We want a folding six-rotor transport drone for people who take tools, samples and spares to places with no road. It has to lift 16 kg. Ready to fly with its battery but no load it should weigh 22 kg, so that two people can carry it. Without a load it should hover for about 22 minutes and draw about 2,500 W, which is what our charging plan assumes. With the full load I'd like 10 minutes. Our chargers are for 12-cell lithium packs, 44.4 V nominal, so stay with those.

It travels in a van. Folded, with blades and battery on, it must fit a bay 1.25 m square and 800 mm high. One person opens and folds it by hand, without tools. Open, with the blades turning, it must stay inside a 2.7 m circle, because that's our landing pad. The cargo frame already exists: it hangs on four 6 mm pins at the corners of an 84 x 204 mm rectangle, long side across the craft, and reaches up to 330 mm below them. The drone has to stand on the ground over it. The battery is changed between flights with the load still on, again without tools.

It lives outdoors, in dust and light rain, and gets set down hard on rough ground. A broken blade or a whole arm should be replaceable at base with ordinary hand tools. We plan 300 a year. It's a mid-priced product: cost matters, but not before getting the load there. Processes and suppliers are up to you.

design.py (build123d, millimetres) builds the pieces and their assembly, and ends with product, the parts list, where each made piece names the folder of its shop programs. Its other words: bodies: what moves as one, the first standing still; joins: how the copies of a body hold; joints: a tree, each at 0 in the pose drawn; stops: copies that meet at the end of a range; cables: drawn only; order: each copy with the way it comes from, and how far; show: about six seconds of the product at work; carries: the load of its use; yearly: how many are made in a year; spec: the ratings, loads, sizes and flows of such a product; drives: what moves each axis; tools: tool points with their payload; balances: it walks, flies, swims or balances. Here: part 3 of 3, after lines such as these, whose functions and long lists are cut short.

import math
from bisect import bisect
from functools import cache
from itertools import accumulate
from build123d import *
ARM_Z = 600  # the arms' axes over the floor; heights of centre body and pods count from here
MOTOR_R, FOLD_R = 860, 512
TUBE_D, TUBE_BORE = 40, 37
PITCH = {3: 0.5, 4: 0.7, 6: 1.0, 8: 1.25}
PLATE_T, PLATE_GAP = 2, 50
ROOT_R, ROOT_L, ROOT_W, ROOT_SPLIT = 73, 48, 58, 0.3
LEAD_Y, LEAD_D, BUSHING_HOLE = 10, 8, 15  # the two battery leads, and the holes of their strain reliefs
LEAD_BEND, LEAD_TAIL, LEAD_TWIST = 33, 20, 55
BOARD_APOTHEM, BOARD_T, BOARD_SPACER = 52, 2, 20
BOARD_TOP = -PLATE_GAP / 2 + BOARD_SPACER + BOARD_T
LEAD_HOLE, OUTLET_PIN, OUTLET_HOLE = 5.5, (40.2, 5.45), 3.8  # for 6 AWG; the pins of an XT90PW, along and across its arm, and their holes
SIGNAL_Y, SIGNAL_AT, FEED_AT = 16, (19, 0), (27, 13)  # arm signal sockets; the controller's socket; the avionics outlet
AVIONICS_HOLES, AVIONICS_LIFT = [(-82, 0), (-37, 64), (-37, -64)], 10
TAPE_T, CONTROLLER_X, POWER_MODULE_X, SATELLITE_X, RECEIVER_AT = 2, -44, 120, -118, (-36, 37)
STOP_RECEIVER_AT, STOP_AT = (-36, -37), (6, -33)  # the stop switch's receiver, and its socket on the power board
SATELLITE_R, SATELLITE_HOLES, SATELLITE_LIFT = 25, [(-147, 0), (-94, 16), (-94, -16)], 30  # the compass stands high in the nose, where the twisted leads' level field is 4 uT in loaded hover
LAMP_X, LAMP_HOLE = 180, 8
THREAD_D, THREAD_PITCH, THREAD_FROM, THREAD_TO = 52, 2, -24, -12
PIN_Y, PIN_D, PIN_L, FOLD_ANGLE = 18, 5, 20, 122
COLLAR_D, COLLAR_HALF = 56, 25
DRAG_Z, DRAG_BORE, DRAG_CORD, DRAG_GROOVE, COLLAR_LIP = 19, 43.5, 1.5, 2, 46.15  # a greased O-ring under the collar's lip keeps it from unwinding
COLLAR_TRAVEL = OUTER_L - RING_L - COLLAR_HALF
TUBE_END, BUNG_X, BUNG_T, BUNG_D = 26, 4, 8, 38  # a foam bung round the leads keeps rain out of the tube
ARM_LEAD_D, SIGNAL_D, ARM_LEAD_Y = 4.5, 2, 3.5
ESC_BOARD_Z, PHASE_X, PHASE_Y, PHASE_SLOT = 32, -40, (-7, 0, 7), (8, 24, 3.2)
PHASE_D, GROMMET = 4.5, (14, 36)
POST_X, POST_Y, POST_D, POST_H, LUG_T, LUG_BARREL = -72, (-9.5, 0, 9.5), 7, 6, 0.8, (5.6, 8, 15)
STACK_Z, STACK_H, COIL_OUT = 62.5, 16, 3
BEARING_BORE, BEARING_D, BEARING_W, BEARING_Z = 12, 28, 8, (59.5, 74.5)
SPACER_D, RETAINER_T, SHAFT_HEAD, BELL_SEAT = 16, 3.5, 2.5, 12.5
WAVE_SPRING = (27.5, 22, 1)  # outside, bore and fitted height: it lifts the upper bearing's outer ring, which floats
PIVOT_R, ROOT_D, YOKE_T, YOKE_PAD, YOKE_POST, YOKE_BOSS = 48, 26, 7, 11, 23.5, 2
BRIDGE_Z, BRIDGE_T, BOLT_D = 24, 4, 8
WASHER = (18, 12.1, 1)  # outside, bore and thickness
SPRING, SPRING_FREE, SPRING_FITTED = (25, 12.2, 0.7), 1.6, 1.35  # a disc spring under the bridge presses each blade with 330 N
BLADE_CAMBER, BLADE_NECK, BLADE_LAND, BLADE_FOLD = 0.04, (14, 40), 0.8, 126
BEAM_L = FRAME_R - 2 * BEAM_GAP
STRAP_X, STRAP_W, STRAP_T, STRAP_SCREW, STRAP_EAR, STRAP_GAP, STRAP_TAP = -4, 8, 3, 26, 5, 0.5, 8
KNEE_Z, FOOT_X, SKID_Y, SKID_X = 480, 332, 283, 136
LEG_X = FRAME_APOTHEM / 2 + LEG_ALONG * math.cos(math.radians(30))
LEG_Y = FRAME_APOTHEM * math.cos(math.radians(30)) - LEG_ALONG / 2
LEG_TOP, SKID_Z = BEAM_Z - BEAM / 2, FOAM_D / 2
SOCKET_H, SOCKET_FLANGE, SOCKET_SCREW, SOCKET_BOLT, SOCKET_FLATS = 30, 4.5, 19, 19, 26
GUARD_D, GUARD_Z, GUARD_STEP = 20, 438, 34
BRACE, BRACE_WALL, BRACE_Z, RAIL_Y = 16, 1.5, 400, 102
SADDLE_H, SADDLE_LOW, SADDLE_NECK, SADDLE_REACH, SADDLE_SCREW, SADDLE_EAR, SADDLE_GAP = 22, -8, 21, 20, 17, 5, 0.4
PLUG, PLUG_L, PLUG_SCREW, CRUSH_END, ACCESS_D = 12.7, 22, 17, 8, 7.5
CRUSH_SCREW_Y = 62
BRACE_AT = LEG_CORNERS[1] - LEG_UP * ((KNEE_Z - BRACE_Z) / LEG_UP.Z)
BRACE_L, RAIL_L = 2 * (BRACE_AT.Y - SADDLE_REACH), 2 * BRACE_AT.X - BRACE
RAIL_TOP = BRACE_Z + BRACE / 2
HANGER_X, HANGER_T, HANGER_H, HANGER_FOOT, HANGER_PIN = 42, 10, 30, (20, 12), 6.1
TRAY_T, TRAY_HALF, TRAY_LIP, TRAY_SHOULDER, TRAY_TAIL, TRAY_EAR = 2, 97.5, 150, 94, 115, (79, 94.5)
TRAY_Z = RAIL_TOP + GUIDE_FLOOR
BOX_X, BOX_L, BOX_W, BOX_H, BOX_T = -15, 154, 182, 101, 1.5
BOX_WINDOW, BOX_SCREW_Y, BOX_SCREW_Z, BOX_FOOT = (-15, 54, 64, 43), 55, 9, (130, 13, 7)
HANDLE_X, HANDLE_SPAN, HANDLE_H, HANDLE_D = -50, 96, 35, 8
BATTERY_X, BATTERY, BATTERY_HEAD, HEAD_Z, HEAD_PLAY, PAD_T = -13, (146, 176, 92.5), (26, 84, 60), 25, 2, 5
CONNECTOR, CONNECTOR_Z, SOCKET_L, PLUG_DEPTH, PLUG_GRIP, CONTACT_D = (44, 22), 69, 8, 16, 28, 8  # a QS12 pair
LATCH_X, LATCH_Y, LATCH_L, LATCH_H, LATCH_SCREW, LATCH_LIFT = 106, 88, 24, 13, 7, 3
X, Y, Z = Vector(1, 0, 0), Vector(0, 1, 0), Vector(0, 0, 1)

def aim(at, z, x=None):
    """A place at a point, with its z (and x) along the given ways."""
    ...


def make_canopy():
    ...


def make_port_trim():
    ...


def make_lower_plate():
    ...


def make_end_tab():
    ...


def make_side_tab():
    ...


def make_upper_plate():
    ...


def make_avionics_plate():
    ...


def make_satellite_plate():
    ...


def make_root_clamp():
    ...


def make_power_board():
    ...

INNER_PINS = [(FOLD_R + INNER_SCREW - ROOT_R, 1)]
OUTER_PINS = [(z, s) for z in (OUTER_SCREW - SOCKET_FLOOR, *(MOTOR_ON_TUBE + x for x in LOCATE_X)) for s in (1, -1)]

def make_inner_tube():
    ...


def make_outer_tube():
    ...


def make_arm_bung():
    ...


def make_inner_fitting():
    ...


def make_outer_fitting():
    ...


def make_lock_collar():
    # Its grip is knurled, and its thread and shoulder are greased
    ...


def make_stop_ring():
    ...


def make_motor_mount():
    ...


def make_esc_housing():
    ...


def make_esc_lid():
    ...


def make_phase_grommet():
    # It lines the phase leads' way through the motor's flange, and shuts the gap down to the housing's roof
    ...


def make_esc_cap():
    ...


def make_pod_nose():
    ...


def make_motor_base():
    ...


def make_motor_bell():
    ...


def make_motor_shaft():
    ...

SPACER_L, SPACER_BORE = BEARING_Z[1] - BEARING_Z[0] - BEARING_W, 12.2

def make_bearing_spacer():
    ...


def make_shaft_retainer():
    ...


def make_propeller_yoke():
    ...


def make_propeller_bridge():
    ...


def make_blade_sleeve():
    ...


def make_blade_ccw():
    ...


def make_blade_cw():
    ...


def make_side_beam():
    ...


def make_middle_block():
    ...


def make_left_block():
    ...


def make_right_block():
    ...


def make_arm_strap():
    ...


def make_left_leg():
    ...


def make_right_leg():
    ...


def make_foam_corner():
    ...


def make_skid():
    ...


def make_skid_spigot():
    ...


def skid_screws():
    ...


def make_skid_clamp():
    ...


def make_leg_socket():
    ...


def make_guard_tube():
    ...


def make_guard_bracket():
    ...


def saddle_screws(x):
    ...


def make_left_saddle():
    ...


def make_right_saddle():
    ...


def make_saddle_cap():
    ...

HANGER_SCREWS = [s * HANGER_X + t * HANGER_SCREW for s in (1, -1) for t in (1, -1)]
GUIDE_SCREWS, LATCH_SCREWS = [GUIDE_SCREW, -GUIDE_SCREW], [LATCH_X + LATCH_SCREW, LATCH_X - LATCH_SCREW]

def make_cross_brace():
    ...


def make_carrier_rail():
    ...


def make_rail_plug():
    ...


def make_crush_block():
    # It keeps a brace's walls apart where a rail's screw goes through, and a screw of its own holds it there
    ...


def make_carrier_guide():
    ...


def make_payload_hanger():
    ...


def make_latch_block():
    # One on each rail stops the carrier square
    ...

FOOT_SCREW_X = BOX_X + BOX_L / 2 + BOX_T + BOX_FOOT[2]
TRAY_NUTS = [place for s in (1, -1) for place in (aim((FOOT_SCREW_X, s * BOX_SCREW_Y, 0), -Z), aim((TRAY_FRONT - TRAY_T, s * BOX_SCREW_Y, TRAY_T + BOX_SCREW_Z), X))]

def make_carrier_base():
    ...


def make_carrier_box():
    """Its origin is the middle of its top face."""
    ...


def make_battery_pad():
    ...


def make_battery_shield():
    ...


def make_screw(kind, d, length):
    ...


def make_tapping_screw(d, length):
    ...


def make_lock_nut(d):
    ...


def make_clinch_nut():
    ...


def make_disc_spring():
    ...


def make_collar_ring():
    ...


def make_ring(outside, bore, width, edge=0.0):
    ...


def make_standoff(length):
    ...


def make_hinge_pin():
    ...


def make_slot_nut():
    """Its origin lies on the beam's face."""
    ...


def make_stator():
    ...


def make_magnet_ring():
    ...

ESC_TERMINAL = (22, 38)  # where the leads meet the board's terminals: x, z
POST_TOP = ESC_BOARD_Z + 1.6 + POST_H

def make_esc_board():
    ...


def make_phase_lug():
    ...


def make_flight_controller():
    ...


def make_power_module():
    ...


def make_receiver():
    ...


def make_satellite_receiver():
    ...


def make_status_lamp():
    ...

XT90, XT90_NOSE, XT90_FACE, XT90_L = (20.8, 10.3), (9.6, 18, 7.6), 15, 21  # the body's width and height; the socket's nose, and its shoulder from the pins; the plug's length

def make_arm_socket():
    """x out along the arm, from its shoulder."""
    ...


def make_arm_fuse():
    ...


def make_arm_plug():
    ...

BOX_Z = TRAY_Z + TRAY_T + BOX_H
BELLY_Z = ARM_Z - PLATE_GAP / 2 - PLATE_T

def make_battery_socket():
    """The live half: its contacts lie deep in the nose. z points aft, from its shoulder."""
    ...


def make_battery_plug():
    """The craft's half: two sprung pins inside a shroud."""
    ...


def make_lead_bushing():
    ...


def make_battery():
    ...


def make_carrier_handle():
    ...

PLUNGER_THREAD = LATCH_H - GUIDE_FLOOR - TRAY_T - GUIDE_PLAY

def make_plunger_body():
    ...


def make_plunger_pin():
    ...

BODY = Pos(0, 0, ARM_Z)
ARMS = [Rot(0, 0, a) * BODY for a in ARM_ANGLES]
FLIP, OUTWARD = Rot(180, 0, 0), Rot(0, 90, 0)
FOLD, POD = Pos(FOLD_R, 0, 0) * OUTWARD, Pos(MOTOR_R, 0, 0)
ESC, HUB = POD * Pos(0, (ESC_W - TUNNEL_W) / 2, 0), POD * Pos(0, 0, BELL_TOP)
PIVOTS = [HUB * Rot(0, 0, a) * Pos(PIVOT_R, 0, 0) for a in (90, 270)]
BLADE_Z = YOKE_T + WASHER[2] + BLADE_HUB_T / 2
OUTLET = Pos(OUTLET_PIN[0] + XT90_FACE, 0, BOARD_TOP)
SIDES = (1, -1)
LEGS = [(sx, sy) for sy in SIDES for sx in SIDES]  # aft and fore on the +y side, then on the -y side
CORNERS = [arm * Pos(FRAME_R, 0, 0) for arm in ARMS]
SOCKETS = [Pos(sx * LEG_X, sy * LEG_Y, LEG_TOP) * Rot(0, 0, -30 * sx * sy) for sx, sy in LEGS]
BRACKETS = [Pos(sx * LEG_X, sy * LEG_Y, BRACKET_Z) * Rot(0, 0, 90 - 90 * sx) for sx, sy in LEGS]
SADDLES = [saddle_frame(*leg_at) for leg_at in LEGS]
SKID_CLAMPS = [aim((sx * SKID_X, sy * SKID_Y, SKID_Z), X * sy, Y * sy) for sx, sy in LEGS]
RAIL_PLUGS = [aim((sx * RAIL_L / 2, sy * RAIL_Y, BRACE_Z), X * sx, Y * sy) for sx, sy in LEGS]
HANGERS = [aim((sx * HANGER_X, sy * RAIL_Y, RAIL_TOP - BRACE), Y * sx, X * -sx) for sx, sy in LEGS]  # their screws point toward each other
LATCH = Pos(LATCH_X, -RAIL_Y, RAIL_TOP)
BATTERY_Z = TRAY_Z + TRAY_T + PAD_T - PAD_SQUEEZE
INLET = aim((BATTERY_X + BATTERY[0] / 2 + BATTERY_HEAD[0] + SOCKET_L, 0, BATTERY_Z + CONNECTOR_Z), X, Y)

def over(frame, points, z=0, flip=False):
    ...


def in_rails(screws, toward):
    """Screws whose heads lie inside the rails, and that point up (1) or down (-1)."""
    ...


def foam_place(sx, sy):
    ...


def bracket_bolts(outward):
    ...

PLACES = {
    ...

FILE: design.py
    "Strap screw": [at for corner in CORNERS for at in over(corner, [(STRAP_X, s * STRAP_SCREW) for s in SIDES], STRAP_GAP + STRAP_EAR)],
    "Leg socket": SOCKETS,
    "Socket screw": [socket * Pos(s * SOCKET_SCREW, 0, -SOCKET_FLANGE) * FLIP for socket in SOCKETS for s in SIDES],
    "Socket slot nut": [socket * Pos(s * SOCKET_SCREW, 0, 0) * FLIP for socket in SOCKETS for s in SIDES],
    "Leg bolt": [socket * aim((sx * SOCKET_FLATS / 2, 0, -SOCKET_BOLT), X * sx) for socket, (sx, _) in zip(SOCKETS, LEGS)],
    "Leg nut": [socket * aim((-sx * SOCKET_FLATS / 2, 0, -SOCKET_BOLT), -X * sx) for socket, (sx, _) in zip(SOCKETS, LEGS)],
    "Left leg": [Rot(0, 0, a) * Pos(LEG_X, LEG_Y, LEG_TOP) for a in (0, 180)],
    "Right leg": [Rot(0, 0, a) * Pos(LEG_X, -LEG_Y, LEG_TOP) for a in (180, 0)],
    "Foam corner": [foam_place(*leg_at) for leg_at in LEGS],
    "Skid": [Pos(0, s * SKID_Y, SKID_Z) * OUTWARD for s in SIDES],
    "Skid spigot": SKID_CLAMPS,
    "Skid clamp": SKID_CLAMPS,
    "Skid screw": [clamp * screw for clamp in SKID_CLAMPS for screw in skid_screws()],
    "Guard tube": [Pos(0, s * LEG_Y, GUARD_Z) for s in SIDES],
    "Guard bracket": BRACKETS,
    "Bracket bolt": bracket_bolts(1),
    "Bracket nut": bracket_bolts(-1),
    "Left brace saddle": SADDLES[0::3],
    "Right brace saddle": SADDLES[1:3],
    "Saddle cap": [saddle * aim((0, 0, SADDLE_LOW + SADDLE_H / 2), Z, Y) for saddle in SADDLES],
    "Saddle screw": [saddle * screw for saddle in SADDLES for screw in saddle_screws(1 - SADDLE_GAP - SADDLE_EAR)],
    "Cross brace": [aim((s * BRACE_AT.X, 0, BRACE_Z), Y, X) for s in SIDES],
    "Brace screw": [aim((sx * (BRACE_AT.X + BRACE / 2), sy * y, BRACE_Z), X * sx) for y in (CRUSH_SCREW_Y, (BRACE_L - PLUG_L) / 2) for sx, sy in LEGS],
    "Carrier rail": [aim((0, s * RAIL_Y, BRACE_Z), X, Y) for s in SIDES],
    "Rail plug": RAIL_PLUGS,
    "Plug screw": [plug * aim((BRACE / 2, 0, -PLUG_SCREW), X) for plug in RAIL_PLUGS],
    "Rail screw": [plug * Pos(0, 0, BRACE) for plug in RAIL_PLUGS],
    "Crush block": [aim((sx * BRACE_AT.X, sy * RAIL_Y, BRACE_Z), Y * sy, X * sx) for sx, sy in LEGS],
    "Carrier guide": [aim((0, s * RAIL_Y, RAIL_TOP), X * s, Y * s) for s in SIDES],
    "Guide screw": in_rails(GUIDE_SCREWS, 1),
    "Payload hanger": HANGERS,
    "Hanger bolt": in_rails(HANGER_SCREWS, -1),
    "Hanger screw": [hanger * aim((-HANGER_FOOT[0] / 2 - 1.5, HANGER_FOOT[1] / 2 - HANGER_H, 0), -X) for hanger in HANGERS],
    "Latch block": [Pos(LATCH_X, RAIL_Y, RAIL_TOP) * Rot(0, 0, 180), LATCH],
    "Latch bolt": in_rails(LATCH_SCREWS, 1),
    "Plunger body": [LATCH * Pos(0, RAIL_Y - LATCH_Y, LATCH_H)],
    "Plunger pin": [LATCH * Pos(0, RAIL_Y - LATCH_Y, LATCH_H)],
    "Carrier base": [Pos(0, 0, TRAY_Z)],
    "Base clinch nut": [Pos(0, 0, TRAY_Z) * place for place in TRAY_NUTS],
    "Battery pad": [Pos(BATTERY_X, 0, z) for z in (TRAY_Z + TRAY_T, BOX_Z - BOX_T - PAD_T)],
    "Battery": [Pos(BATTERY_X, 0, BATTERY_Z)],
    "Battery shield": [aim((BATTERY_X - BATTERY[0] / 2, 0, BATTERY_Z + BATTERY[2] / 2), -X, Y)],
    "Carrier box": [Pos(BOX_X, 0, BOX_Z)],
    "Box screw": [aim((BOX_X - BOX_L / 2, s * BOX_SCREW_Y, TRAY_Z + TRAY_T + BOX_SCREW_Z), -X) for s in SIDES] + [Pos(FOOT_SCREW_X, s * BOX_SCREW_Y, TRAY_Z + TRAY_T + BOX_T) for s in SIDES],
    "Carrier handle": [Pos(HANDLE_X, 0, BOX_Z)],
    "Handle screw": over(Pos(HANDLE_X, 0, BOX_Z), [(0, s * HANDLE_SPAN / 2) for s in SIDES], -BOX_T, True),
    "Battery socket": [INLET],
    "Battery plug": [INLET],
}
# Screws by their standard, diameter and length; all are stainless. Those with no lock nut are set with thread lock, but the canopy's, which it would crack, have a nylon patch
SCREWS = {
    "Root bolt": ("ISO4762", 4, 60), "Belly screw": ("ISO7380", 3, 8), "Deck screw": ("ISO7380", 3, 8), "Board screw": ("ISO7380", 3, 8), "Avionics screw": ("ISO7380", 3, 6),
    "Satellite screw": ("ISO7380", 3, 8), "Canopy screw": ("ISO7380", 3, 6), "Fitting screw": ("ISO7380", 3, 4), "Fitting set screw": ("ISO4026", 3, 5), "Pinch bolt": ("ISO4762", 3, 55),
    "Locating screw": ("ISO7380", 3, 4), "ESC screw": ("ISO7380", 3, 8), "Base screw": ("ISO4762", 3, 35), "Retainer screw": ("ISO10642", 4, 10), "Yoke screw": ("ISO4762", 3, 16),
    "Block screw": ("ISO7380", 4, 8), "Strap screw": ("ISO4762", 3, 12), "Socket screw": ("ISO7380", 4, 10), "Leg bolt": ("ISO7380", 4, 35), "Skid screw": ("ISO4762", 3, 10),
    "Bracket bolt": ("ISO7380", 4, 35), "Saddle screw": ("ISO4762", 3, 12), "Brace screw": ("ISO7380", 3, 12), "Plug screw": ("ISO7380", 3, 12), "Rail screw": ("ISO7380", 4, 25),
    "Hanger bolt": ("ISO4762", 4, 8), "Hanger screw": ("ISO4762", 4, 8), "Latch bolt": ("ISO4762", 4, 8), "Box screw": ("ISO7380", 3, 5), "Handle screw": ("ISO7380", 4, 8),
    "Root screw": ("ISO7380", 4, 10), "Lug screw": ("ISO7380", 4, 6), "Lid screw": ("ISO7380", 3, 8), "Blade bolt": ("ISO4762", BOLT_D, 30),
}
NUTS = {"Root nut": 4, "Pinch nut": 3, "Leg nut": 4, "Bracket nut": 4}
GUIDE_TAPPING = (3.5, 9.5)


def copies(name, piece=None):
    piece = piece or (make_screw(*SCREWS[name]) if name in SCREWS else make_lock_nut(NUTS[name]))
    return [place * piece for place in PLACES[name]]


if __name__ == "__main__":
    assembly = Compound(children=[
        *copies("Lower plate", make_lower_plate()),  # Lower plate
        *copies("End tab", make_end_tab()),  # End tab
        *copies("Side tab", make_side_tab()),  # Side tab
        *copies("Upper plate", make_upper_plate()),  # Upper plate
        *copies("Root clamp", make_root_clamp()),  # Root clamp
        *copies("Root bolt"),  # Root bolt
        *copies("Root nut"),  # Root nut
        *copies("Root screw"),  # Root screw
        *copies("Plate standoff", make_standoff(PLATE_GAP)),  # Plate standoff
        *copies("Board standoff", make_standoff(BOARD_SPACER)),  # Board standoff
        *copies("Avionics standoff", make_standoff(AVIONICS_LIFT)),  # Avionics standoff
        *copies("Belly screw"),  # Belly screw
        *copies("Deck screw"),  # Deck screw
        *copies("Board screw"),  # Board screw
        *copies("Avionics screw"),  # Avionics screw
        *copies("Satellite standoff", make_standoff(SATELLITE_LIFT)),  # Satellite standoff
        *copies("Satellite screw"),  # Satellite screw
        *copies("Satellite plate", make_satellite_plate()),  # Satellite plate
        *copies("Power board", make_power_board()),  # Power board
        *copies("Arm socket", make_arm_socket()),  # Arm socket
        *copies("Arm plug", make_arm_plug()),  # Arm plug
        *copies("Arm fuse", make_arm_fuse()),  # Arm fuse
        *copies("Avionics plate", make_avionics_plate()),  # Avionics plate
        *copies("Flight controller", make_flight_controller()),  # Flight controller
        *copies("Power module", make_power_module()),  # Power module
        *copies("Radio receiver", make_receiver()),  # Radio receiver
        *copies("Stop receiver", make_receiver()),  # Stop receiver
        *copies("Satellite receiver", make_satellite_receiver()),  # Satellite receiver
        *copies("Status lamp", make_status_lamp()),  # Status lamp
        *copies("Lead bushing", make_lead_bushing()),  # Lead bushing
        *copies("Plate clinch nut", make_clinch_nut()),  # Plate clinch nut
        *copies("Canopy", make_canopy()),  # Canopy
        *copies("Port trim", make_port_trim()),  # Port trim
        *copies("Canopy screw"),  # Canopy screw
        *copies("Inner tube", make_inner_tube()),  # Inner tube
        *copies("Inner fitting", make_inner_fitting()),  # Inner fitting
        *copies("Fitting screw"),  # Fitting screw
        *copies("Hinge pin", make_hinge_pin()),  # Hinge pin
        *copies("Outer fitting", make_outer_fitting()),  # Outer fitting
        *copies("Fitting set screw"),  # Fitting set screw
        *copies("Collar ring", make_collar_ring()),  # Collar ring
        *copies("Lock collar", make_lock_collar()),  # Lock collar
        *copies("Stop ring", make_stop_ring()),  # Stop ring
        *copies("Outer tube", make_outer_tube()),  # Outer tube
        *copies("Arm bung", make_arm_bung()),  # Arm bung
        *copies("Motor mount", make_motor_mount()),  # Motor mount
        *copies("Pinch bolt"),  # Pinch bolt
        *copies("Pinch nut"),  # Pinch nut
        *copies("Locating screw"),  # Locating screw
        *copies("Pod nose", make_pod_nose()),  # Pod nose
        *copies("ESC housing", make_esc_housing()),  # ESC housing
        *copies("ESC board", make_esc_board()),  # ESC board
        *copies("ESC cap", make_esc_cap()),  # ESC cap
        *copies("Phase grommet", make_phase_grommet()),  # Phase grommet
        *copies("Phase lug", make_phase_lug()),  # Phase lug
        *copies("Lug screw"),  # Lug screw
        *copies("ESC lid", make_esc_lid()),  # ESC lid
        *copies("Lid screw"),  # Lid screw
        *copies("ESC screw"),  # ESC screw
        *copies("Motor base", make_motor_base()),  # Motor base
        *copies("Base screw"),  # Base screw
        *copies("Motor stator", make_stator()),  # Motor stator
        *copies("Bearing outer ring", make_ring(BEARING_D, 17.7, BEARING_W, 0.3)),  # Bearing outer ring
        *copies("Bearing inner ring", make_ring(17.1, BEARING_BORE, BEARING_W)),  # Bearing inner ring
        *copies("Bearing spacer", make_bearing_spacer()),  # Bearing spacer
        *copies("Wave spring", make_ring(*WAVE_SPRING)),  # Wave spring
        *copies("Bell shim", make_ring(SPACER_D, SPACER_BORE, 1)),  # Bell shim
        *copies("Motor bell", make_motor_bell()),  # Motor bell
        *copies("Magnet ring", make_magnet_ring()),  # Magnet ring
        *copies("Motor shaft", make_motor_shaft()),  # Motor shaft
        *copies("Shaft retainer", make_shaft_retainer()),  # Shaft retainer
        *copies("Retainer screw"),  # Retainer screw
        *copies("Propeller yoke", make_propeller_yoke()),  # Propeller yoke
        *copies("Yoke screw"),  # Yoke screw
        *copies("Blade sleeve", make_blade_sleeve()),  # Blade sleeve
        *copies("Blade washer", make_ring(*WASHER)),  # Blade washer
        *copies("Blade CW", make_blade_cw()),  # Blade CW
        *copies("Blade CCW", make_blade_ccw()),  # Blade CCW
        *copies("Propeller bridge", make_propeller_bridge()),  # Propeller bridge
        *copies("Disc spring", make_disc_spring()),  # Disc spring
        *copies("Blade bolt"),  # Blade bolt
        *copies("Side beam", make_side_beam()),  # Side beam
        *copies("Left corner block", make_left_block()),  # Left corner block
        *copies("Middle corner block", make_middle_block()),  # Middle corner block
        *copies("Right corner block", make_right_block()),  # Right corner block
        *copies("Block screw"),  # Block screw
        *copies("Block slot nut", make_slot_nut()),  # Block slot nut
        *copies("Arm strap", make_arm_strap()),  # Arm strap
        *copies("Strap screw"),  # Strap screw
        *copies("Leg socket", make_leg_socket()),  # Leg socket
        *copies("Socket screw"),  # Socket screw
        *copies("Socket slot nut", make_slot_nut()),  # Socket slot nut
        *copies("Leg bolt"),  # Leg bolt
        *copies("Leg nut"),  # Leg nut
        *copies("Left leg", make_left_leg()),  # Left leg
        *copies("Right leg", make_right_leg()),  # Right leg
        *copies("Foam corner", make_foam_corner()),  # Foam corner
        *copies("Skid", make_skid()),  # Skid
        *copies("Skid spigot", make_skid_spigot()),  # Skid spigot
        *copies("Skid clamp", make_skid_clamp()),  # Skid clamp
        *copies("Skid screw"),  # Skid screw
        *copies("Guard tube", make_guard_tube()),  # Guard tube
        *copies("Guard bracket", make_guard_bracket()),  # Guard bracket
        *copies("Bracket bolt"),  # Bracket bolt
        *copies("Bracket nut"),  # Bracket nut
        *copies("Left brace saddle", make_left_saddle()),  # Left brace saddle
        *copies("Right brace saddle", make_right_saddle()),  # Right brace saddle
        *copies("Saddle cap", make_saddle_cap()),  # Saddle cap
        *copies("Saddle screw"),  # Saddle screw
        *copies("Cross brace", make_cross_brace()),  # Cross brace
        *copies("Brace screw"),  # Brace screw
        *copies("Carrier rail", make_carrier_rail()),  # Carrier rail
        *copies("Rail plug", make_rail_plug()),  # Rail plug
        *copies("Plug screw"),  # Plug screw
        *copies("Rail screw"),  # Rail screw
        *copies("Crush block", make_crush_block()),  # Crush block
        *copies("Carrier guide", make_carrier_guide()),  # Carrier guide
        *copies("Guide screw", make_tapping_screw(*GUIDE_TAPPING)),  # Guide screw
        *copies("Payload hanger", make_payload_hanger()),  # Payload hanger
        *copies("Hanger bolt"),  # Hanger bolt
        *copies("Hanger screw"),  # Hanger screw
        *copies("Latch block", make_latch_block()),  # Latch block
        *copies("Latch bolt"),  # Latch bolt
        *copies("Plunger body", make_plunger_body()),  # Plunger body
        *copies("Plunger pin", make_plunger_pin()),  # Plunger pin
        *copies("Carrier base", make_carrier_base()),  # Carrier base
        *copies("Base clinch nut", make_clinch_nut()),  # Base clinch nut
        *copies("Battery pad", make_battery_pad()),  # Battery pad
        *copies("Battery", make_battery()),  # Battery
        *copies("Battery shield", make_battery_shield()),  # Battery shield
        *copies("Carrier box", make_carrier_box()),  # Carrier box
        *copies("Box screw"),  # Box screw
        *copies("Carrier handle", make_carrier_handle()),  # Carrier handle
        *copies("Handle screw"),  # Handle screw
        *copies("Battery socket", make_battery_socket()),  # Battery socket
        *copies("Battery plug", make_battery_plug()),  # Battery plug
    ])


# ================================================================ the product
def share(name, k=0, of=1):
    """The names of the k-th of so many equal shares of a piece's copies."""
    n = len(PLACES[name]) // of
    return [f"{name}-{i + 1}" for i in range(k * n, (k + 1) * n)]


def on_arm(k, *names):
    return [copy for name in names for copy in share(name, k, 6)]


def place_of(copy):
    name, _, number = copy.rpartition("-")
    return PLACES[name][int(number) - 1]


def point(place, *at):
    return [round(v, 3) for v in (place * Pos(*at)).position]


def way(place, along=Z):
    return [round(v, 5) for v in (place * Pos(along)).position - place.position]


def put(names, toward, travel, **more):
    return [{"put": names, "from": list(toward), "travel": travel, **more}]


def driven(names, travel=None):
    """Screws and nuts come along their own axes."""
    steps = {}
    for copy in names:
        steps.setdefault(tuple(way(place_of(copy))), []).append(copy)
    return [step for toward, group in steps.items() for step in put(group, toward, travel or SCREWS.get(group[0].rpartition("-")[0], (0, 0, 4))[2] + 6)]


def blades(k):
    return share("Blade CCW" if k % 2 else "Blade CW", k // 2, 3)


def motor_steps(k):
    outer, inner = on_arm(k, "Bearing outer ring"), on_arm(k, "Bearing inner ring")
    return [
        {"group": f"bell {k + 1}", "steps": [{"put": on_arm(k, "Motor bell")}, *put(on_arm(k, "Motor shaft"), Z, 40), *put(on_arm(k, "Magnet ring"), -Z, 30)]},
        {"group": f"motor {k + 1}", "steps": [
            {"put": on_arm(k, "Motor base")}, *put([outer[0], inner[0]], -Z, 20), *put(on_arm(k, "Bearing spacer", "Wave spring"), Z, 20), *put([outer[1], inner[1]], Z, 15),
            *put(on_arm(k, "Motor stator"), Z, 30), *put(on_arm(k, "Bell shim"), Z, 5), *put([f"@bell {k + 1}"], Z, 35),
            *put(on_arm(k, "Shaft retainer"), -Z, 10), *driven(on_arm(k, "Retainer screw")), *put(on_arm(k, "Phase grommet"), -Z, 10)]}]


def arm_steps(k):
    out, caps = Vector(way(ARMS[k], X)), on_arm(k, "ESC cap")
    return [
        *motor_steps(k),
        {"group": f"speed controller {k + 1}", "steps": [{"put": on_arm(k, "ESC housing")}, *put(on_arm(k, "ESC board"), out, 125), *put(caps[:1], -out, 10), *put(caps[1:], out, 10)]},
        {"group": f"arm {k + 1}", "steps": [
            {"put": on_arm(k, "Inner fitting")}, *put(on_arm(k, "Outer fitting"), out, 15), *put(on_arm(k, "Hinge pin"), Z, 40),
            *put(on_arm(k, "Collar ring"), out, 55), *put(on_arm(k, "Lock collar"), out, 100), *put(on_arm(k, "Stop ring"), out, 10),
            *put(on_arm(k, "Inner tube"), -out, 55), *put(on_arm(k, "Outer tube"), out, 60), *driven(on_arm(k, "Fitting screw", "Fitting set screw")), *put(on_arm(k, "Arm bung"), out, 30),
            *put(on_arm(k, "Motor mount"), out, 95), *driven(on_arm(k, "Pinch bolt")), *driven(on_arm(k, "Pinch nut")), *driven(on_arm(k, "Locating screw")),
            *put([f"@speed controller {k + 1}"], Z, 35), *driven(on_arm(k, "ESC screw")), *put(on_arm(k, "Pod nose"), out, 35),
            *put([f"@motor {k + 1}"], Z, 20), *driven(on_arm(k, "Base screw"), 55),
            *put(on_arm(k, "Phase lug"), Z, 20), *driven(on_arm(k, "Lug screw"), 20), {"put": on_arm(k, "ESC lid"), "path": [[0, 0, 1], list(out * -45)]}, *driven(on_arm(k, "Lid screw"))]}]

def propeller_steps(k):
    washers = on_arm(k, "Blade washer")
    return [*put(on_arm(k, "Propeller yoke"), Z, 15), *driven(on_arm(k, "Yoke screw"), 30), *put(on_arm(k, "Blade sleeve"), Z, 20), *put(washers[0::2], Z, 20), *put(blades(k), Z, 25),
            *put(washers[1::2], Z, 10), *put(on_arm(k, "Disc spring"), Z, 5), *put(on_arm(k, "Propeller bridge"), Z, 10), *driven(on_arm(k, "Blade bolt"))]


LEG_NAMES = ["Left leg-1", "Right leg-1", "Right leg-2", "Left leg-2"]
SADDLE_NAMES = ["Left brace saddle-1", "Right brace saddle-1", "Right brace saddle-2", "Left brace saddle-2"]
BLOCK_NAMES = [f"{hand} corner block-{n}" for n in (1, 2) for hand in ("Left", "Middle", "Right")]


def side_steps(n):
    """One side of the landing gear, with its side frame. The skid is clamped last, so that the legs find their sockets."""
    half = lambda name: share(name, n, 2)
    beams, nuts = half("Side beam"), half("Block slot nut")
    slide = lambda names, beam, toward: put(names, way(place_of(beam), X * toward), 120)
    steps = []
    for i, leg_name in enumerate(LEG_NAMES[2 * n:2 * n + 2]):
        beam, ends = beams[i], (nuts[:4], nuts[4:])[i if n == 0 else 1 - i]
        steps += [{"group": f"leg {2 * n + i + 1}", "steps": [{"put": [leg_name]}, {"put": [half("Foam corner")[i]], "along": leg_name}]},
                  {"group": f"beam {2 * n + i + 1}", "steps": [
                      {"put": [beam]}, *slide(share("Socket slot nut", 2 * n + i, 4), beam, 1 - 2 * i), *slide(ends[:2], beam, 1), *slide(ends[2:], beam, -1),
                      *put([half("Leg socket")[i]], -Z, 10), *driven(share("Socket screw", 2 * n + i, 4), 40)]}]
    ends = lambda names, travel: [step for copy, toward in zip(names, (X, -X)) for step in put([copy], toward, travel)]
    return [
        *steps,
        {"group": f"side frame {n + 1}", "steps": [
            {"put": [BLOCK_NAMES[3 * n + 1]]}, *(step for i in (1, 2) for step in put([f"@beam {2 * n + i}"], -Z, 35)), *put(BLOCK_NAMES[3 * n:3 * n + 3:2], Z, 35), *driven(half("Block screw"))]},
        {"group": f"guard {n + 1}", "steps": [{"put": half("Guard tube")}, *put(half("Guard bracket"), Z, 25)]},
        {"group": f"side {n + 1}", "steps": [
            {"put": half("Skid")}, *ends(half("Skid spigot"), 40), *ends(half("Skid clamp"), 55), *ends([f"@leg {2 * n + i}" for i in (1, 2)], 40),
            *put([f"@guard {n + 1}"], Z, 160), *driven(half("Bracket bolt")), *driven(half("Bracket nut")),
            *put([f"@side frame {n + 1}"], Z, 40), *driven(half("Leg bolt")), *driven(half("Leg nut")), *driven(half("Skid screw"))]}]


def rack_steps():
    steps = []
    for n in (0, 1):
        half, blocks, screws = lambda name: share(name, n, 2), share("Crush block"), share("Brace screw")[n::2]
        plugs = half("Rail plug")
        steps += [{"group": f"rail {n + 1}", "steps": [
            {"put": half("Carrier rail")}, *put(plugs[:1], X, 25), *put(plugs[1:], -X, 25), *driven(half("Plug screw")),
            *put(half("Payload hanger"), -Z, 10), *driven(half("Hanger bolt"), 25), *driven(half("Hanger screw")),
            *put(half("Carrier guide") + half("Latch block"), Z, 15), *driven(half("Guide screw") + half("Latch bolt"), 25)]},
            {"group": f"brace {n + 1}", "steps": [
                {"put": half("Cross brace")}, *put([blocks[n]], Y, 120), *put([blocks[n + 2]], -Y, 120), *driven(screws[:2]),
                *put([SADDLE_NAMES[n]], Y, 25), *put([SADDLE_NAMES[n + 2]], -Y, 25), *driven(screws[2:])]}]
    return steps + [{"group": "rack", "steps": [{"put": ["@brace 1"]}, *put(["@rail 1"], -X, 20), *put(["@rail 2"], -X, 20), *put(["@brace 2"], -X, 20), *driven(share("Rail screw"))]}]


def order():
    clamps, outward = share("Root clamp"), [way(arm, X) for arm in ARMS]
    under_deck, over_shelves = (share("Avionics screw", n, 2) + share("Satellite screw", n, 2) for n in (0, 1))
    return [
        *(step for k in range(6) for step in arm_steps(k)), *side_steps(0), *side_steps(1), *rack_steps(),
        {"group": "undercarriage", "steps": [
            {"put": ["@rack"]}, *put(["@side 1"], Y, 40), *put(["@side 2"], -Y, 40),
            *(step for cap, saddle in zip(share("Saddle cap"), SADDLES) for step in put([cap], way(saddle, -X), 20)), *driven(share("Saddle screw"))]},
        {"group": "board", "steps": [{"put": ["Power board-1"]}, *put(share("Arm fuse"), -Z, 10), *put(share("Arm socket"), Z, 10)]},
        {"group": "deck", "steps": [{"put": ["Upper plate-1"]}, *put(share("Avionics standoff") + share("Satellite standoff"), Z, 10), *driven(under_deck), *put(clamps[1::2], -Z, 10)]},
        {"group": "centre body", "steps": [
            {"put": ["Lower plate-1"]}, *put(share("End tab") + share("Side tab"), -Z, 10), *driven(share("Plate clinch nut")), *put(share("Plate standoff") + share("Board standoff"), Z, 25), *driven(share("Belly screw")),
            *put([*share("Lead bushing"), "Status lamp-1"], -Z, 10), *put(["@board"], Z, 60), *driven(share("Board screw")), *put(clamps[0::2], Z, 60),
            # Each plug goes through the clamp on its arm's leads, and onto its socket through the hatch
            *(step for k in range(6) for step in put(on_arm(k, "Arm plug"), outward[k], 12)),
            *put(["@deck"], Z, 60), *driven(share("Deck screw")), *driven(share("Root bolt")), *driven(share("Root nut")),
            # The root bolts are only run in: each arm slides into its clamp, takes its root screw, and is then clamped
            *(step for k in range(6) for step in (*put([f"@arm {k + 1}"], outward[k], 60), *driven(on_arm(k, "Root screw")))),
            *put(["Avionics plate-1", "Satellite plate-1"], Z, 10), *driven(over_shelves),
            *put(["Flight controller-1", "Power module-1", "Radio receiver-1", "Stop receiver-1", "Satellite receiver-1"], Z, 30)]},
        {"group": "canopy", "steps": [{"put": ["Canopy-1"]}, *driven(share("Port trim"))]},
        {"group": "box", "steps": [{"put": ["Carrier box-1"]}, *put(["Carrier handle-1"], Z, 10), *driven(share("Handle screw"))]},
        {"group": "battery", "steps": [{"put": ["Battery-1"]}, *put(["Battery socket-1"], X, 10), *put(["Battery shield-1"], -X, 10)]},
        {"group": "carrier", "steps": [
            {"put": ["Carrier base-1"]}, *driven(share("Base clinch nut"), 5), *put(["Battery pad-1"], Z, 20), *put(["@battery"], Z, 20), *put(["Battery pad-2"], Z, 10), *put(["@box"], Z, 105),
            *driven(share("Box screw"))]},
        {"put": ["@undercarriage"]}, *put(["@centre body"], Z, 90), *put(share("Arm strap"), Z, 30), *driven(share("Strap screw"), 25),
        *put(["@canopy"], Z, 100), *driven(share("Canopy screw")), *put(["@carrier"], -X, 330), *put(["Plunger body-1", "Plunger pin-1"], Z, 20),
        *(step for k in range(6) for step in propeller_steps(k)), *put(["Battery plug-1"], X, 25)]


def thread(d, a, b, male=False, pitch=None):
    return {"male": male, "d": d, "pitch": pitch or PITCH[d], "from": list(a), "to": list(b)}


def made(name, material, finish, **more):
    return {name: {"folder": name.lower().replace(" ", "_"), "material": material, "finish": finish, **more}}


def unit(name, bought, material, finish, grams, **more):
    return {name: {"bought": bought, "material": material, "finish": finish, "grams": grams, **more}}


def tube_threads(pins):
    return [thread(3, (0, side * TUBE_D / 2, z), (0, side * TUBE_BORE / 2, z)) for z, side in pins]


def standoff(name, length):
    ends = [((0, 0, length), (0, 0, 0))] if length <= 20 else [((0, 0, 0), (0, 0, 10)), ((0, 0, length), (0, 0, length - 10))]
    return unit(name, f"hexagon standoff M3 x {length}, female both ends", "aluminium 6061-T6", BLACK, round(0.06 * length, 1), threads=[thread(3, *end) for end in ends])


BLACK, SATIN, PLASTIC, BLACKENED = "#2a2a2b anodised aluminium", "#38383a anodised aluminium", "#2e2e2f plastic", "#404042 stainless steel"
PIECES = {}
for material, finish, names in (
        ("carbon fibre", "#59595b plastic", ("Lower plate", "Upper plate")),
        ("aluminium 5052-H32", BLACK, ("End tab", "Side tab", "Avionics plate", "Satellite plate", "ESC lid", "Carrier base", "Carrier box")),
        ("aluminium 6063-T6", BLACK, ("Root clamp", "Motor mount", "ESC housing", "Cross brace", "Carrier rail")),
        ("aluminium 6061-T6", BLACK, ("Outer fitting", "Stop ring", "Motor base", "Left corner block", "Middle corner block", "Right corner block", "Arm strap", "Leg socket", "Left leg", "Right leg",
                                      "Skid", "Skid spigot", "Skid clamp", "Guard tube", "Guard bracket", "Left brace saddle", "Right brace saddle", "Saddle cap", "Rail plug",
                                      "Crush block", "Payload hanger", "Latch block")),
        ("aluminium 6061-T6", SATIN, ("Motor bell",)),
        ("aluminium 7075-T6", SATIN, ("Propeller bridge",)),
        ("stainless steel 303", "stainless steel", ("Motor shaft", "Bearing spacer", "Shaft retainer", "Blade sleeve")),
        ("ASA", PLASTIC, ("ESC cap", "Pod nose")),
        ("ASA", "#444445 plastic", ("Canopy",)),
        ("PA6-GF30", "#303031 plastic", ("Blade CW", "Blade CCW")),
        ("PC", PLASTIC, ("Battery shield",)),
        ("acetal (POM)", PLASTIC, ("Carrier guide",)),
        ("rubber EPDM", "#333334 rubber", ("Port trim", "Phase grommet")),
        ("foam", "black foam", ("Battery pad", "Arm bung")),
        ("FR4", "green", ("Power board",))):
    for name in names:
        PIECES |= made(name, material, finish)
PIECES |= made("Inner fitting", "aluminium 6061-T6", BLACK, threads=[thread(THREAD_D, (0, 0, THREAD_TO), (0, 0, THREAD_FROM), True, THREAD_PITCH)])
PIECES |= made("Lock collar", "aluminium 6061-T6", BLACK, threads=[thread(THREAD_D, (0, 0, -COLLAR_HALF), (0, 0, THREAD_TO + 1), False, THREAD_PITCH)])
PIECES |= made("Propeller yoke", "aluminium 7075-T6", BLACK, threads=[thread(BOLT_D, (0, s * PIVOT_R, YOKE_T), (0, s * PIVOT_R, -YOKE_BOSS)) for s in SIDES])
PIECES |= {name: {"bought": f"{kind} M{d}x{length}" + (" with nylon locking patch" if name == "Canopy screw" else "" if name.replace("bolt", "nut") in NUTS else " with thread lock"),
                  "finish": "stainless steel" if name in ("Yoke screw", "Lug screw") else BLACKENED} for name, (kind, d, length) in SCREWS.items()}
PIECES |= {name: {"bought": f"ISO10511 M{d}", "finish": BLACKENED} for name, d in NUTS.items()}
PIECES |= {f"{sheet} clinch nut": {"bought": "CLINCH M3", "finish": "stainless steel"} for sheet in ("Plate", "Base")}
PIECES |= {"Guide screw": {"bought": "TAPPING {}x{}".format(*GUIDE_TAPPING), "finish": "stainless steel"}}
PIECES |= {"Collar ring": {"bought": f"ORING {DRAG_BORE}x{DRAG_CORD}", "material": "rubber EPDM", "finish": "black rubber"}}
PIECES |= {f"Bearing {part} ring": {"bought": "BEARING 6001 2RS C3"} for part in ("outer", "inner")}
MOTOR = "frameless outrunner motor 9616, 36 slots 42 poles, 150 rpm/V, 44.4 V 1500 W and 4 N m rated, 7.5 N m for seconds"
TOP_RPM = 4400  # the speed controllers are set to this limit
PLUNGER = "index plunger M6 with pull ring, 4 mm pin, spring return"
for piece in (
        standoff("Plate standoff", PLATE_GAP), standoff("Board standoff", BOARD_SPACER), standoff("Avionics standoff", AVIONICS_LIFT), standoff("Satellite standoff", SATELLITE_LIFT),
        unit("Side beam", f"aluminium profile 20 x 20 with 6 mm slots, {BEAM_L:.0f} long", "aluminium 6063-T6", BLACK, 92),
        unit("Inner tube", "roll-wrapped carbon fibre tube 40 x 37 x 424", "carbon fibre", "#59595b plastic", 119, threads=tube_threads(INNER_PINS)),
        unit("Outer tube", "roll-wrapped carbon fibre tube 40 x 37 x 359", "carbon fibre", "#59595b plastic", 101, threads=tube_threads(OUTER_PINS)),
        unit("Hinge pin", f"coiled spring pin ISO 8750 {PIN_D} x {PIN_L}", "stainless spring steel 301", "stainless steel", 2),
        unit("Blade washer", "plastic thrust washer 12 x 18 x 1", "acetal (POM)", "black plastic", 0.2),
        unit("Wave spring", "wave spring washer for a 28 mm bearing, 2.5 high when free, 60 N at 1 mm", "stainless spring steel 301", "stainless steel", 0.5),
        unit("Disc spring", f"disc spring DIN 2093 C {' x '.join(map(str, SPRING))}, {SPRING_FREE} high when free", "stainless spring steel 301", BLACKENED, 2.1),
        unit("Motor stator", MOTOR, "copper", "copper", 470), unit("Magnet ring", MOTOR, "steel", "nickel", 205),
        unit("Bell shim", "shim ring 12 x 16 x 1", "stainless steel 304", "stainless steel", 0.7),
        unit("ESC board", "sensorless FOC speed controller board, 6 to 14 cells, 44.4 V 120 A, potted, with M4 phase terminals", "FR4", "#1d4d33 plastic", 80,
             threads=[thread(4, (POST_X, y, POST_TOP), (POST_X, y, POST_TOP - POST_H)) for y in POST_Y]),
        unit("Phase lug", "ring terminal M4 for 12 AWG, tinned, with heat-shrink sleeve", "copper", "tin", 1.5),
        unit("Flight controller", "flight controller 5 V 2 W with gyros, accelerometers and barometer, on foam tape", "PC", "#202022 plastic", 55),
        unit("Power module", "power module with voltage monitor, 11 to 60 V in, 5 V 3 A out", "PC", "#202022 plastic", 40),
        unit("Radio receiver", "2.4 GHz radio receiver 5 V 0.5 W", "PC", "#202022 plastic", 15),
        unit("Stop receiver", "motor stop receiver 5 V 0.5 W with its own radio link, latching output and hand-held switch", "PC", "#202022 plastic", 15),
        unit("Satellite receiver", "satellite receiver with compass 5 V 0.5 W", "PC", "#202022 plastic", 38),
        unit("Status lamp", "status LED module 5 V 1 W", "PC", "clear", 10),
        unit("Arm fuse", "surface-mount fuse 100 A, 75 V DC, opens within 0.1 s at 500 A", "PA6", PLASTIC, 1.5),
        unit("Arm socket", "XT90PW-F board socket 90 A", "PA6", "#e0b020 plastic", 8), unit("Arm plug", "XT90-M cable plug 90 A", "PA6", "#e0b020 plastic", 7),
        unit("Battery plug", "QS12 anti-spark cable plug, keyed, pins in a shroud, 250 A, 480 A peak", "PA6", PLASTIC, 40),
        unit("Battery socket", "QS12 anti-spark socket, keyed, recessed contacts, 250 A, 480 A peak", "PA6", PLASTIC, 35),
        unit("Lead bushing", f"strain relief bushing for an {LEAD_D} mm cable in a {BUSHING_HOLE} mm hole", "PA6", PLASTIC, 1.5),
        unit("Battery", "lithium polymer battery 12S 44.4 V 22 Ah 25C, shrink-wrapped, with protection board and thermistor in its head", "PC", PLASTIC, 5300),
        unit("Carrier handle", f"bow handle {HANDLE_SPAN} x {HANDLE_H}, {HANDLE_D} mm bar, M4", "aluminium 6061-T6", BLACK, 19,
             threads=[thread(4, (0, s * HANDLE_SPAN / 2, 0), (0, s * HANDLE_SPAN / 2, 10)) for s in SIDES]),
        unit("Foam corner", "foam rubber sleeve 22 x 10 x 226", "foam", "#313132 foam", 35),
        *(unit(name, "slot nut M4 for a 6 mm slot", "stainless steel 304", "stainless steel", 2.3, threads=[thread(4, (0, 0, -0.8), (0, 0, -5.2))]) for name in ("Block slot nut", "Socket slot nut")),
        unit("Plunger body", PLUNGER, "stainless steel 303", "blackened steel", 3, threads=[thread(6, (0, 0, 0), (0, 0, -PLUNGER_THREAD), True)]),
        unit("Plunger pin", PLUNGER, "stainless steel 303", "stainless steel", 2.5)):
    PIECES |= piece

BODIES, JOINS, JOINTS, STOPS, DRIVES, CABLES = {"frame": ["Lower plate-1"]}, [], [], [], [], []
THREAD_RUN = THREAD_TO + COLLAR_HALF + 1  # the collar leaves its thread after this
COLLAR_TURN = 360 * THREAD_RUN / THREAD_PITCH


def join(kind, first, others):
    JOINS.extend([first, other, kind] for other in others)


def cable(d, colour, *through):
    """Each point is a body, a frame, and a place and a way in that frame."""
    CABLES.append({"d": d, "finish": f"{colour} rubber", "through": [[body, point(frame, *at), way(frame, along)] for body, frame, at, along in through]})


def twisted(frame, start, length, turns, radius, phase):
    """Points of a lead that winds about a frame's x, from a place on it."""
    rate = 2 * math.pi * turns / length
    angles = [(run, math.radians(phase) + rate * run) for run in (length * i / (4 * turns) for i in range(round(4 * turns) + 1))]
    return [("frame", frame, Vector(start) + Vector(run, radius * math.cos(a), radius * math.sin(a)), Vector(1, -rate * radius * math.sin(a), rate * radius * math.cos(a)).normalized()) for run, a in angles]


def arm_lead(k, d, colour, start, y, radius, phase):
    """From the power board through both tubes, and back up through the pod's nose into the speed controller. The coil in the inner tube is the fold's slack."""
    arm, pod, outer, (x, z), bend = ARMS[k], ARMS[k] * POD, f"outer arm {k + 1}", ESC_TERMINAL, 17
    cable(d, colour, ("frame", arm, start, X), *twisted(arm, (ROOT_R + 45, 0, 0), 315, 3.5, radius, phase), ("frame", arm, (FOLD_R - 25, y, 0), X), (outer, arm, (FOLD_R + 25, y, 0), X),
          (outer, pod, (BUNG_X + BUNG_T, y, 0), X), (outer, pod, (x + 8, y, z - 2 * bend), X), (outer, pod, (x + 8 + bend, y, z - bend), Z), (outer, pod, (x + 8, y, z), -X), (outer, pod, (x, y, z), -X))


for k, arm in enumerate(ARMS):
    n, one = k + 1, lambda name: on_arm(k, name)[0]
    BODIES[f"outer arm {n}"] = on_arm(k, "Outer fitting", "Fitting set screw", "Collar ring", "Stop ring", "Outer tube", "Arm bung", "Motor mount", "Pinch bolt", "Pinch nut", "Locating screw", "Pod nose",
                                      "ESC housing", "ESC board", "ESC cap", "ESC lid", "Lid screw", "Phase grommet", "Phase lug", "Lug screw", "ESC screw",
                                      "Motor base", "Base screw", "Motor stator", "Bearing outer ring", "Wave spring")
    BODIES[f"collar {n}"] = on_arm(k, "Lock collar")
    BODIES[f"rotor {n}"] = on_arm(k, "Motor bell", "Magnet ring", "Motor shaft", "Bearing inner ring", "Bearing spacer", "Bell shim", "Shaft retainer", "Retainer screw",
                                  "Propeller yoke", "Yoke screw", "Blade sleeve", "Blade washer", "Propeller bridge", "Disc spring", "Blade bolt")
    JOINTS += [
        # The collar locks it open; folded, the friction of its pin holds it
        {"name": f"fold {n}", "type": "hinge", "on": "frame", "moves": f"outer arm {n}", "at": point(arm, FOLD_R, PIN_Y, 0), "axis": [0, 0, 1], "range": [0, FOLD_ANGLE],
         "after": {f"lock {n}.slide": COLLAR_TRAVEL}, "holds_by": [one("Hinge pin"), one("Outer fitting")]},
        # A union nut: it rides on the outer fitting and screws onto the inner one. Its thread ties turn to slide for seven turns; after these it turns without end
        {"name": f"lock {n}", "type": "turn-slide", "on": f"outer arm {n}", "moves": f"collar {n}", "at": point(arm, FOLD_R, 0, 0), "axis": way(arm, X),
         "range": {"slide": [0, COLLAR_TRAVEL], "turn": [0, COLLAR_TURN]}, "holds_by": [one("Lock collar"), one("Inner fitting")]},
        {"name": f"spin {n}", "type": "hinge", "on": f"outer arm {n}", "moves": f"rotor {n}", "at": point(arm * POD, 0, 0, STACK_Z + STACK_H / 2), "axis": [0, 0, 1 if k % 2 else -1]}]
    STOPS += [{"joint": f"fold {n}", "at": at, "between": [one("Outer fitting"), one("Inner fitting")]} for at in (0, FOLD_ANGLE)]
    STOPS += [{"joint": f"lock {n}.slide", "at": at, "between": [one("Lock collar"), one(stop)]} for at, stop in ((0, "Outer fitting"), (COLLAR_TRAVEL, "Stop ring"))]
    DRIVES.append({"joint": f"spin {n}", "by": [one("Motor stator"), one("Magnet ring")], "rated": 4, "peak": 7.5, "speed": 6 * TOP_RPM, "brake": False})
    for letter, blade, pivot, washer in zip("ab", blades(k), PIVOTS, on_arm(k, "Blade washer")[1::2]):
        BODIES[f"blade {n}{letter}"] = [blade]
        JOINTS.append({"name": f"blade fold {n}{letter}", "type": "hinge", "on": f"rotor {n}", "moves": f"blade {n}{letter}", "at": point(arm * pivot, 0, 0, BLADE_Z), "axis": [0, 0, 1],
                       "range": [-BLADE_FOLD, BLADE_FOLD], "holds_by": [washer, blade]})
    join("glue", one("Inner tube"), on_arm(k, "Inner fitting"))
    join("glue", one("Outer fitting"), on_arm(k, "Outer tube", "Stop ring"))
    join("press", one("Hinge pin"), on_arm(k, "Inner fitting"))
    join("clamp", one("Inner tube"), on_arm(k, "Root clamp", "Arm strap") + [BLOCK_NAMES[k]])
    join("clamp", one("Outer tube"), on_arm(k, "Motor mount"))
    join("glue", one("Motor mount"), on_arm(k, "Pod nose"))  # with silicone, so that it can be pulled for the leads
    join("press", one("Outer tube"), on_arm(k, "Arm bung"))
    join("glue", one("ESC housing"), on_arm(k, "ESC board", "ESC cap"))  # potting compound
    join("glue", one("Motor base"), on_arm(k, "Motor stator", "Phase grommet"))
    join("press", one("Motor base"), [one("Bearing outer ring")])  # with retaining compound, since the seat grows when warm
    join("press", one("Motor shaft"), on_arm(k, "Motor bell"))
    join("glue", one("Motor bell"), on_arm(k, "Magnet ring"))
    join("solder", "Power board-1", on_arm(k, "Arm socket", "Arm fuse"))
    join("press", one("Arm plug"), on_arm(k, "Arm socket"))  # its sprung contacts hold it, and it pulls off by hand
    for side, colour in ((1, "red"), (-1, "black")):
        arm_lead(k, ARM_LEAD_D, colour, OUTLET.position + Vector(XT90_L, side * OUTLET_PIN[1], XT90[1] / 2), side * ARM_LEAD_Y, 11, 90 - side * 16)
    arm_lead(k, SIGNAL_D, "white", (BOARD_APOTHEM - 2, SIGNAL_Y, BOARD_TOP + 2), 0, 11, 45)
    lug_z, bend = POST_TOP + LUG_T - LUG_BARREL[0] / 2, 15
    for y, post_y, colour in zip(PHASE_Y, POST_Y, ("blue", "yellow", "orange")):
        cable(PHASE_D, colour, *((f"outer arm {n}", arm * ESC, at, along) for at, along in (
            ((PHASE_X, y, STACK_Z - COIL_OUT), -Z), ((PHASE_X, y, lug_z + bend), -Z), ((PHASE_X - bend, post_y, lug_z), -X), ((POST_X + LUG_BARREL[2], post_y, lug_z), -X))))

for i, leg_name in enumerate(LEG_NAMES):
    join("glue", leg_name, [f"Foam corner-{i + 1}"])  # bought straight, and pushed round the bend on contact adhesive
    join("clamp", leg_name, [f"Skid clamp-{i + 1}", f"Saddle cap-{i + 1}", SADDLE_NAMES[i]])
    join("clamp", f"Skid-{i // 2 + 1}", [f"Skid clamp-{i + 1}"])
    join("glue", f"Skid-{i // 2 + 1}", [f"Skid spigot-{i + 1}"])
join("glue", "Canopy-1", share("Port trim"))
join("glue", "Avionics plate-1", ["Flight controller-1", "Radio receiver-1", "Stop receiver-1"])  # foam tape, as under the other units
join("glue", "Upper plate-1", ["Power module-1"])
join("glue", "Satellite plate-1", ["Satellite receiver-1"])
join("glue", "Lower plate-1", ["Status lamp-1", *share("End tab"), *share("Side tab")])
join("glue", "Battery-1", [*share("Battery pad"), "Battery shield-1", "Battery socket-1"])  # the socket comes potted in the battery's head
join("press", "Lower plate-1", share("Lead bushing"))
for tab_name, nut_name in zip(share("End tab") + share("Side tab"), share("Plate clinch nut")):
    join("press", tab_name, [nut_name])
join("press", "Carrier base-1", share("Base clinch nut"))
BODIES["carrier"] = [copy for name in ("Carrier base", "Carrier box", "Battery", "Battery socket", "Battery shield", "Battery pad", "Box screw", "Base clinch nut", "Carrier handle", "Handle screw") for copy in share(name)]
BODIES["battery plug"] = ["Battery plug-1"]
PLUG_PULL = PLUG_DEPTH + 4
BODIES["plunger"] = ["Plunger pin-1"]
JOINTS += [
    {"name": "carrier release", "type": "slide", "on": "frame", "moves": "plunger", "at": [LATCH_X, -LATCH_Y, RAIL_TOP + LATCH_H], "axis": [0, 0, 1], "range": [0, LATCH_LIFT],
     "holds_by": ["Plunger pin-1", "Plunger body-1"]},
    # The plug hangs on the craft's leads, and goes in by hand once the carrier is latched
    {"name": "unplug", "type": "slide", "on": "frame", "moves": "battery plug", "at": point(INLET, 0, 0, 0), "axis": [1, 0, 0], "range": [0, PLUG_PULL], "comes_out": True,
     "holds_by": ["Battery plug-1", "Battery socket-1"]},
    {"name": "carrier slide", "type": "slide", "on": "frame", "moves": "carrier", "at": [0, 0, TRAY_Z], "axis": [-1, 0, 0], "range": [0, 190], "comes_out": True,
     "after": {"carrier release": LATCH_LIFT, "unplug": PLUG_PULL}, "holds_by": ["Plunger pin-1", "Carrier base-1"]}]
STOPS += [{"joint": "carrier slide", "at": 0, "between": ["Carrier base-1", "Latch block-2"]}, {"joint": "unplug", "at": 0, "between": ["Battery plug-1", "Battery socket-1"]}]

# Supply rails
#   44.4 V (50.4 V full), 121 A in loaded hover, 320 A at full speed, 450 A at most: battery (550 A), QS12 socket and plug, two twisted 6 AWG leads, power board.
#     The leads are soldered to the board and gripped in the lower plate. The battery's own board is the main circuit's protection.
#     Pulling the plug isolates the craft; in flight the motors are stopped by radio.
#   44.4 V, 20 A in loaded hover and 53 A at full speed in each arm: 100 A fuse, XT90 outlet, two twisted 12 AWG leads, speed controller, three 12 AWG phase leads, stator.
#     Each controller is set to draw 75 A at most, and gives the windings 118 A for the peak torque, up to 3400 rpm.
#     The motors have no brake and no encoder: each controller senses its windings.
#   44.4 V, fused at 2 A: XT30 outlet, two 20 AWG leads, power module.
#   5 V, 3 A from the power module: status lamp and flight controller, which feeds the radio and satellite receivers and, through the power board, the stop receiver.
# Signals: six throttle lines from the flight controller to the power board in one harness, and from there a twin lead through each arm.
#     On the board they pass a gate, shut at power-up, which the stop receiver opens and shuts; it stays as it is when the link is lost. With no signal a controller stops its motor.
# An arm's three leads come on its speed controller, in one braided sleeve with a silicone chafe tube at the fold; these and the small plugs are not drawn
SMALL_Z, CONTROLLER_Z = PLATE_GAP / 2 + PLATE_T + TAPE_T + 6.5, PLATE_GAP / 2 + 2 * PLATE_T + AVIONICS_LIFT + TAPE_T + 9
CONTROLLER_AFT, MODULE_FORE, RECEIVER_Z = CONTROLLER_X + 25.5, POWER_MODULE_X - 24.5, CONTROLLER_Z - 4.5
SATELLITE_Z = SMALL_Z + SATELLITE_LIFT + PLATE_T
# The battery leads turn aft under their bushings, rise toward the tail, and come round into the plug in a loop that rolls as it is pulled
BUSHING_Z, PLUG_BACK = BELLY_Z - 4, PLUG_DEPTH + PLUG_GRIP
LEAD_LOOP = INLET * Pos(0, LEAD_BEND, PLUG_BACK + LEAD_TAIL)
LEAD_LOW, LEAD_HIGH = Vector(LEAD_BEND, 0, BUSHING_Z - LEAD_BEND), LEAD_LOOP.position + Z * LEAD_BEND
LEAD_RUN = aim((LEAD_LOW + LEAD_HIGH) / 2, (LEAD_HIGH - LEAD_LOW).cross(Y), LEAD_HIGH - LEAD_LOW)
inboard = lambda *steps: [("frame", BODY, at, along) for at, along in steps]
for side, colour in ((1, "red"), (-1, "black")):
    cable(LEAD_D, colour, *inboard(*(((0, side * LEAD_Y, z), -Z) for z in (BOARD_TOP - BOARD_T, BUSHING_Z - ARM_Z))),
          ("frame", Pos(LEAD_LOW), (0, side * 7, 0), X), *twisted(LEAD_RUN, (-LEAD_TWIST / 2, 0, 0), LEAD_TWIST, 0.5, LEAD_D / 2 + 0.1, 90 - 90 * side),
          ("frame", Pos(LEAD_HIGH), (0, -side * 6, 0), X), ("battery plug", LEAD_LOOP, (-side * 8, 0, LEAD_BEND), -Y),
          ("battery plug", LEAD_LOOP, (-side * LEAD_Y, -LEAD_BEND, 0), -Z), ("battery plug", INLET, (-side * LEAD_Y, 0, PLUG_BACK), -Z))
    y = FEED_AT[1] + side * 2.5
    cable(1.8, colour, *inboard(((FEED_AT[0], y, BOARD_TOP), Z), ((FEED_AT[0], y, SMALL_Z - 14), Z), ((FEED_AT[0] + 14, y, SMALL_Z), X), ((MODULE_FORE, 8 + side * 2.5, SMALL_Z), X)))
cable(3, "white", *inboard(((*SIGNAL_AT, BOARD_TOP), Z), ((*SIGNAL_AT, CONTROLLER_Z - 20), Z), ((SIGNAL_AT[0] - 20, 0, CONTROLLER_Z), -X), ((CONTROLLER_AFT, 0, CONTROLLER_Z), -X)))
cable(3, "black", *inboard(((MODULE_FORE, -8, SMALL_Z), -X), ((CONTROLLER_AFT, -12, CONTROLLER_Z), -X)))
cable(2, "white", *inboard(((*STOP_AT, BOARD_TOP), Z), ((*STOP_AT, RECEIVER_Z - 16), Z), ((STOP_AT[0] - 14, STOP_RECEIVER_AT[1], RECEIVER_Z), -X), ((STOP_RECEIVER_AT[0] + 16.5, STOP_RECEIVER_AT[1], RECEIVER_Z), -X)))
cable(2, "black", *inboard(((CONTROLLER_AFT, 12, CONTROLLER_Z), X), ((CONTROLLER_AFT + 14, RECEIVER_AT[1] - 12.5, RECEIVER_Z + 2), Y), ((RECEIVER_AT[0] + 16.5, RECEIVER_AT[1], RECEIVER_Z), -X)))
cable(2.5, "black", *inboard(((CONTROLLER_X - 25.5, 0, CONTROLLER_Z), -X), ((SATELLITE_X + 22.5, 0, SATELLITE_Z), -X)))
cable(2.5, "black", *inboard(((POWER_MODULE_X + 24.5, 0, SMALL_Z), X), ((LAMP_X - 14, 0, SMALL_Z), X), ((LAMP_X, 0, SMALL_Z - 14), -Z), ((LAMP_X, 0, BELLY_Z - ARM_Z), -Z)))


def every(joint, value, motion=""):
    return {f"{joint} {k + 1}{motion}": value for k in range(6)}


product = {
    "name": "Six-rotor folding heavy-lift hexacopter drone",
    "yearly": 300,
    "pieces": PIECES,
    "bodies": BODIES,
    "joins": JOINS,
    "joints": JOINTS,
    "stops": STOPS,
    "drives": DRIVES,
    "tools": [{"on": "Payload hanger-1", "at": [0, 0, RAIL_TOP - BRACE - HANGER_H + HANGER_FOOT[1] / 2], "payload_kg": 16}],  # the load hangs midway between all four hangers
    "balances": True,
    "cables": CABLES,
    "carries": [{"on": share("Payload hanger"), "newtons": 160}],
    "order": order(),
    "show": [
        {"move": every("spin", 2160), "seconds": 2.6, "steady": True},
        {"move": every("lock", COLLAR_TURN, ".turn") | every("lock", THREAD_RUN, ".slide") | every("blade fold", 90, "a") | every("blade fold", -90, "b") | {"unplug": PLUG_PULL}, "seconds": 0.6},
        {"move": every("lock", COLLAR_TRAVEL, ".slide") | {"carrier release": LATCH_LIFT}, "seconds": 0.3},
        {"move": every("fold", 120) | {"carrier slide": 130}, "seconds": 1.2},
        {"move": every("fold", 0) | {"carrier slide": 0}, "seconds": 1},
        {"move": every("lock", THREAD_RUN, ".slide") | {"carrier release": 0}, "seconds": 0.2},
        {"move": every("lock", 0, ".turn") | every("lock", 0, ".slide") | every("blade fold", 0, "a") | every("blade fold", 0, "b") | {"unplug": 0}, "seconds": 0.5}],
    "spec": {"grams": 22000, "volts": 44.4, "watts": 2500, "run_hours": 0.36, "rpm": TOP_RPM, "use": "aircraft, outdoor"},
}
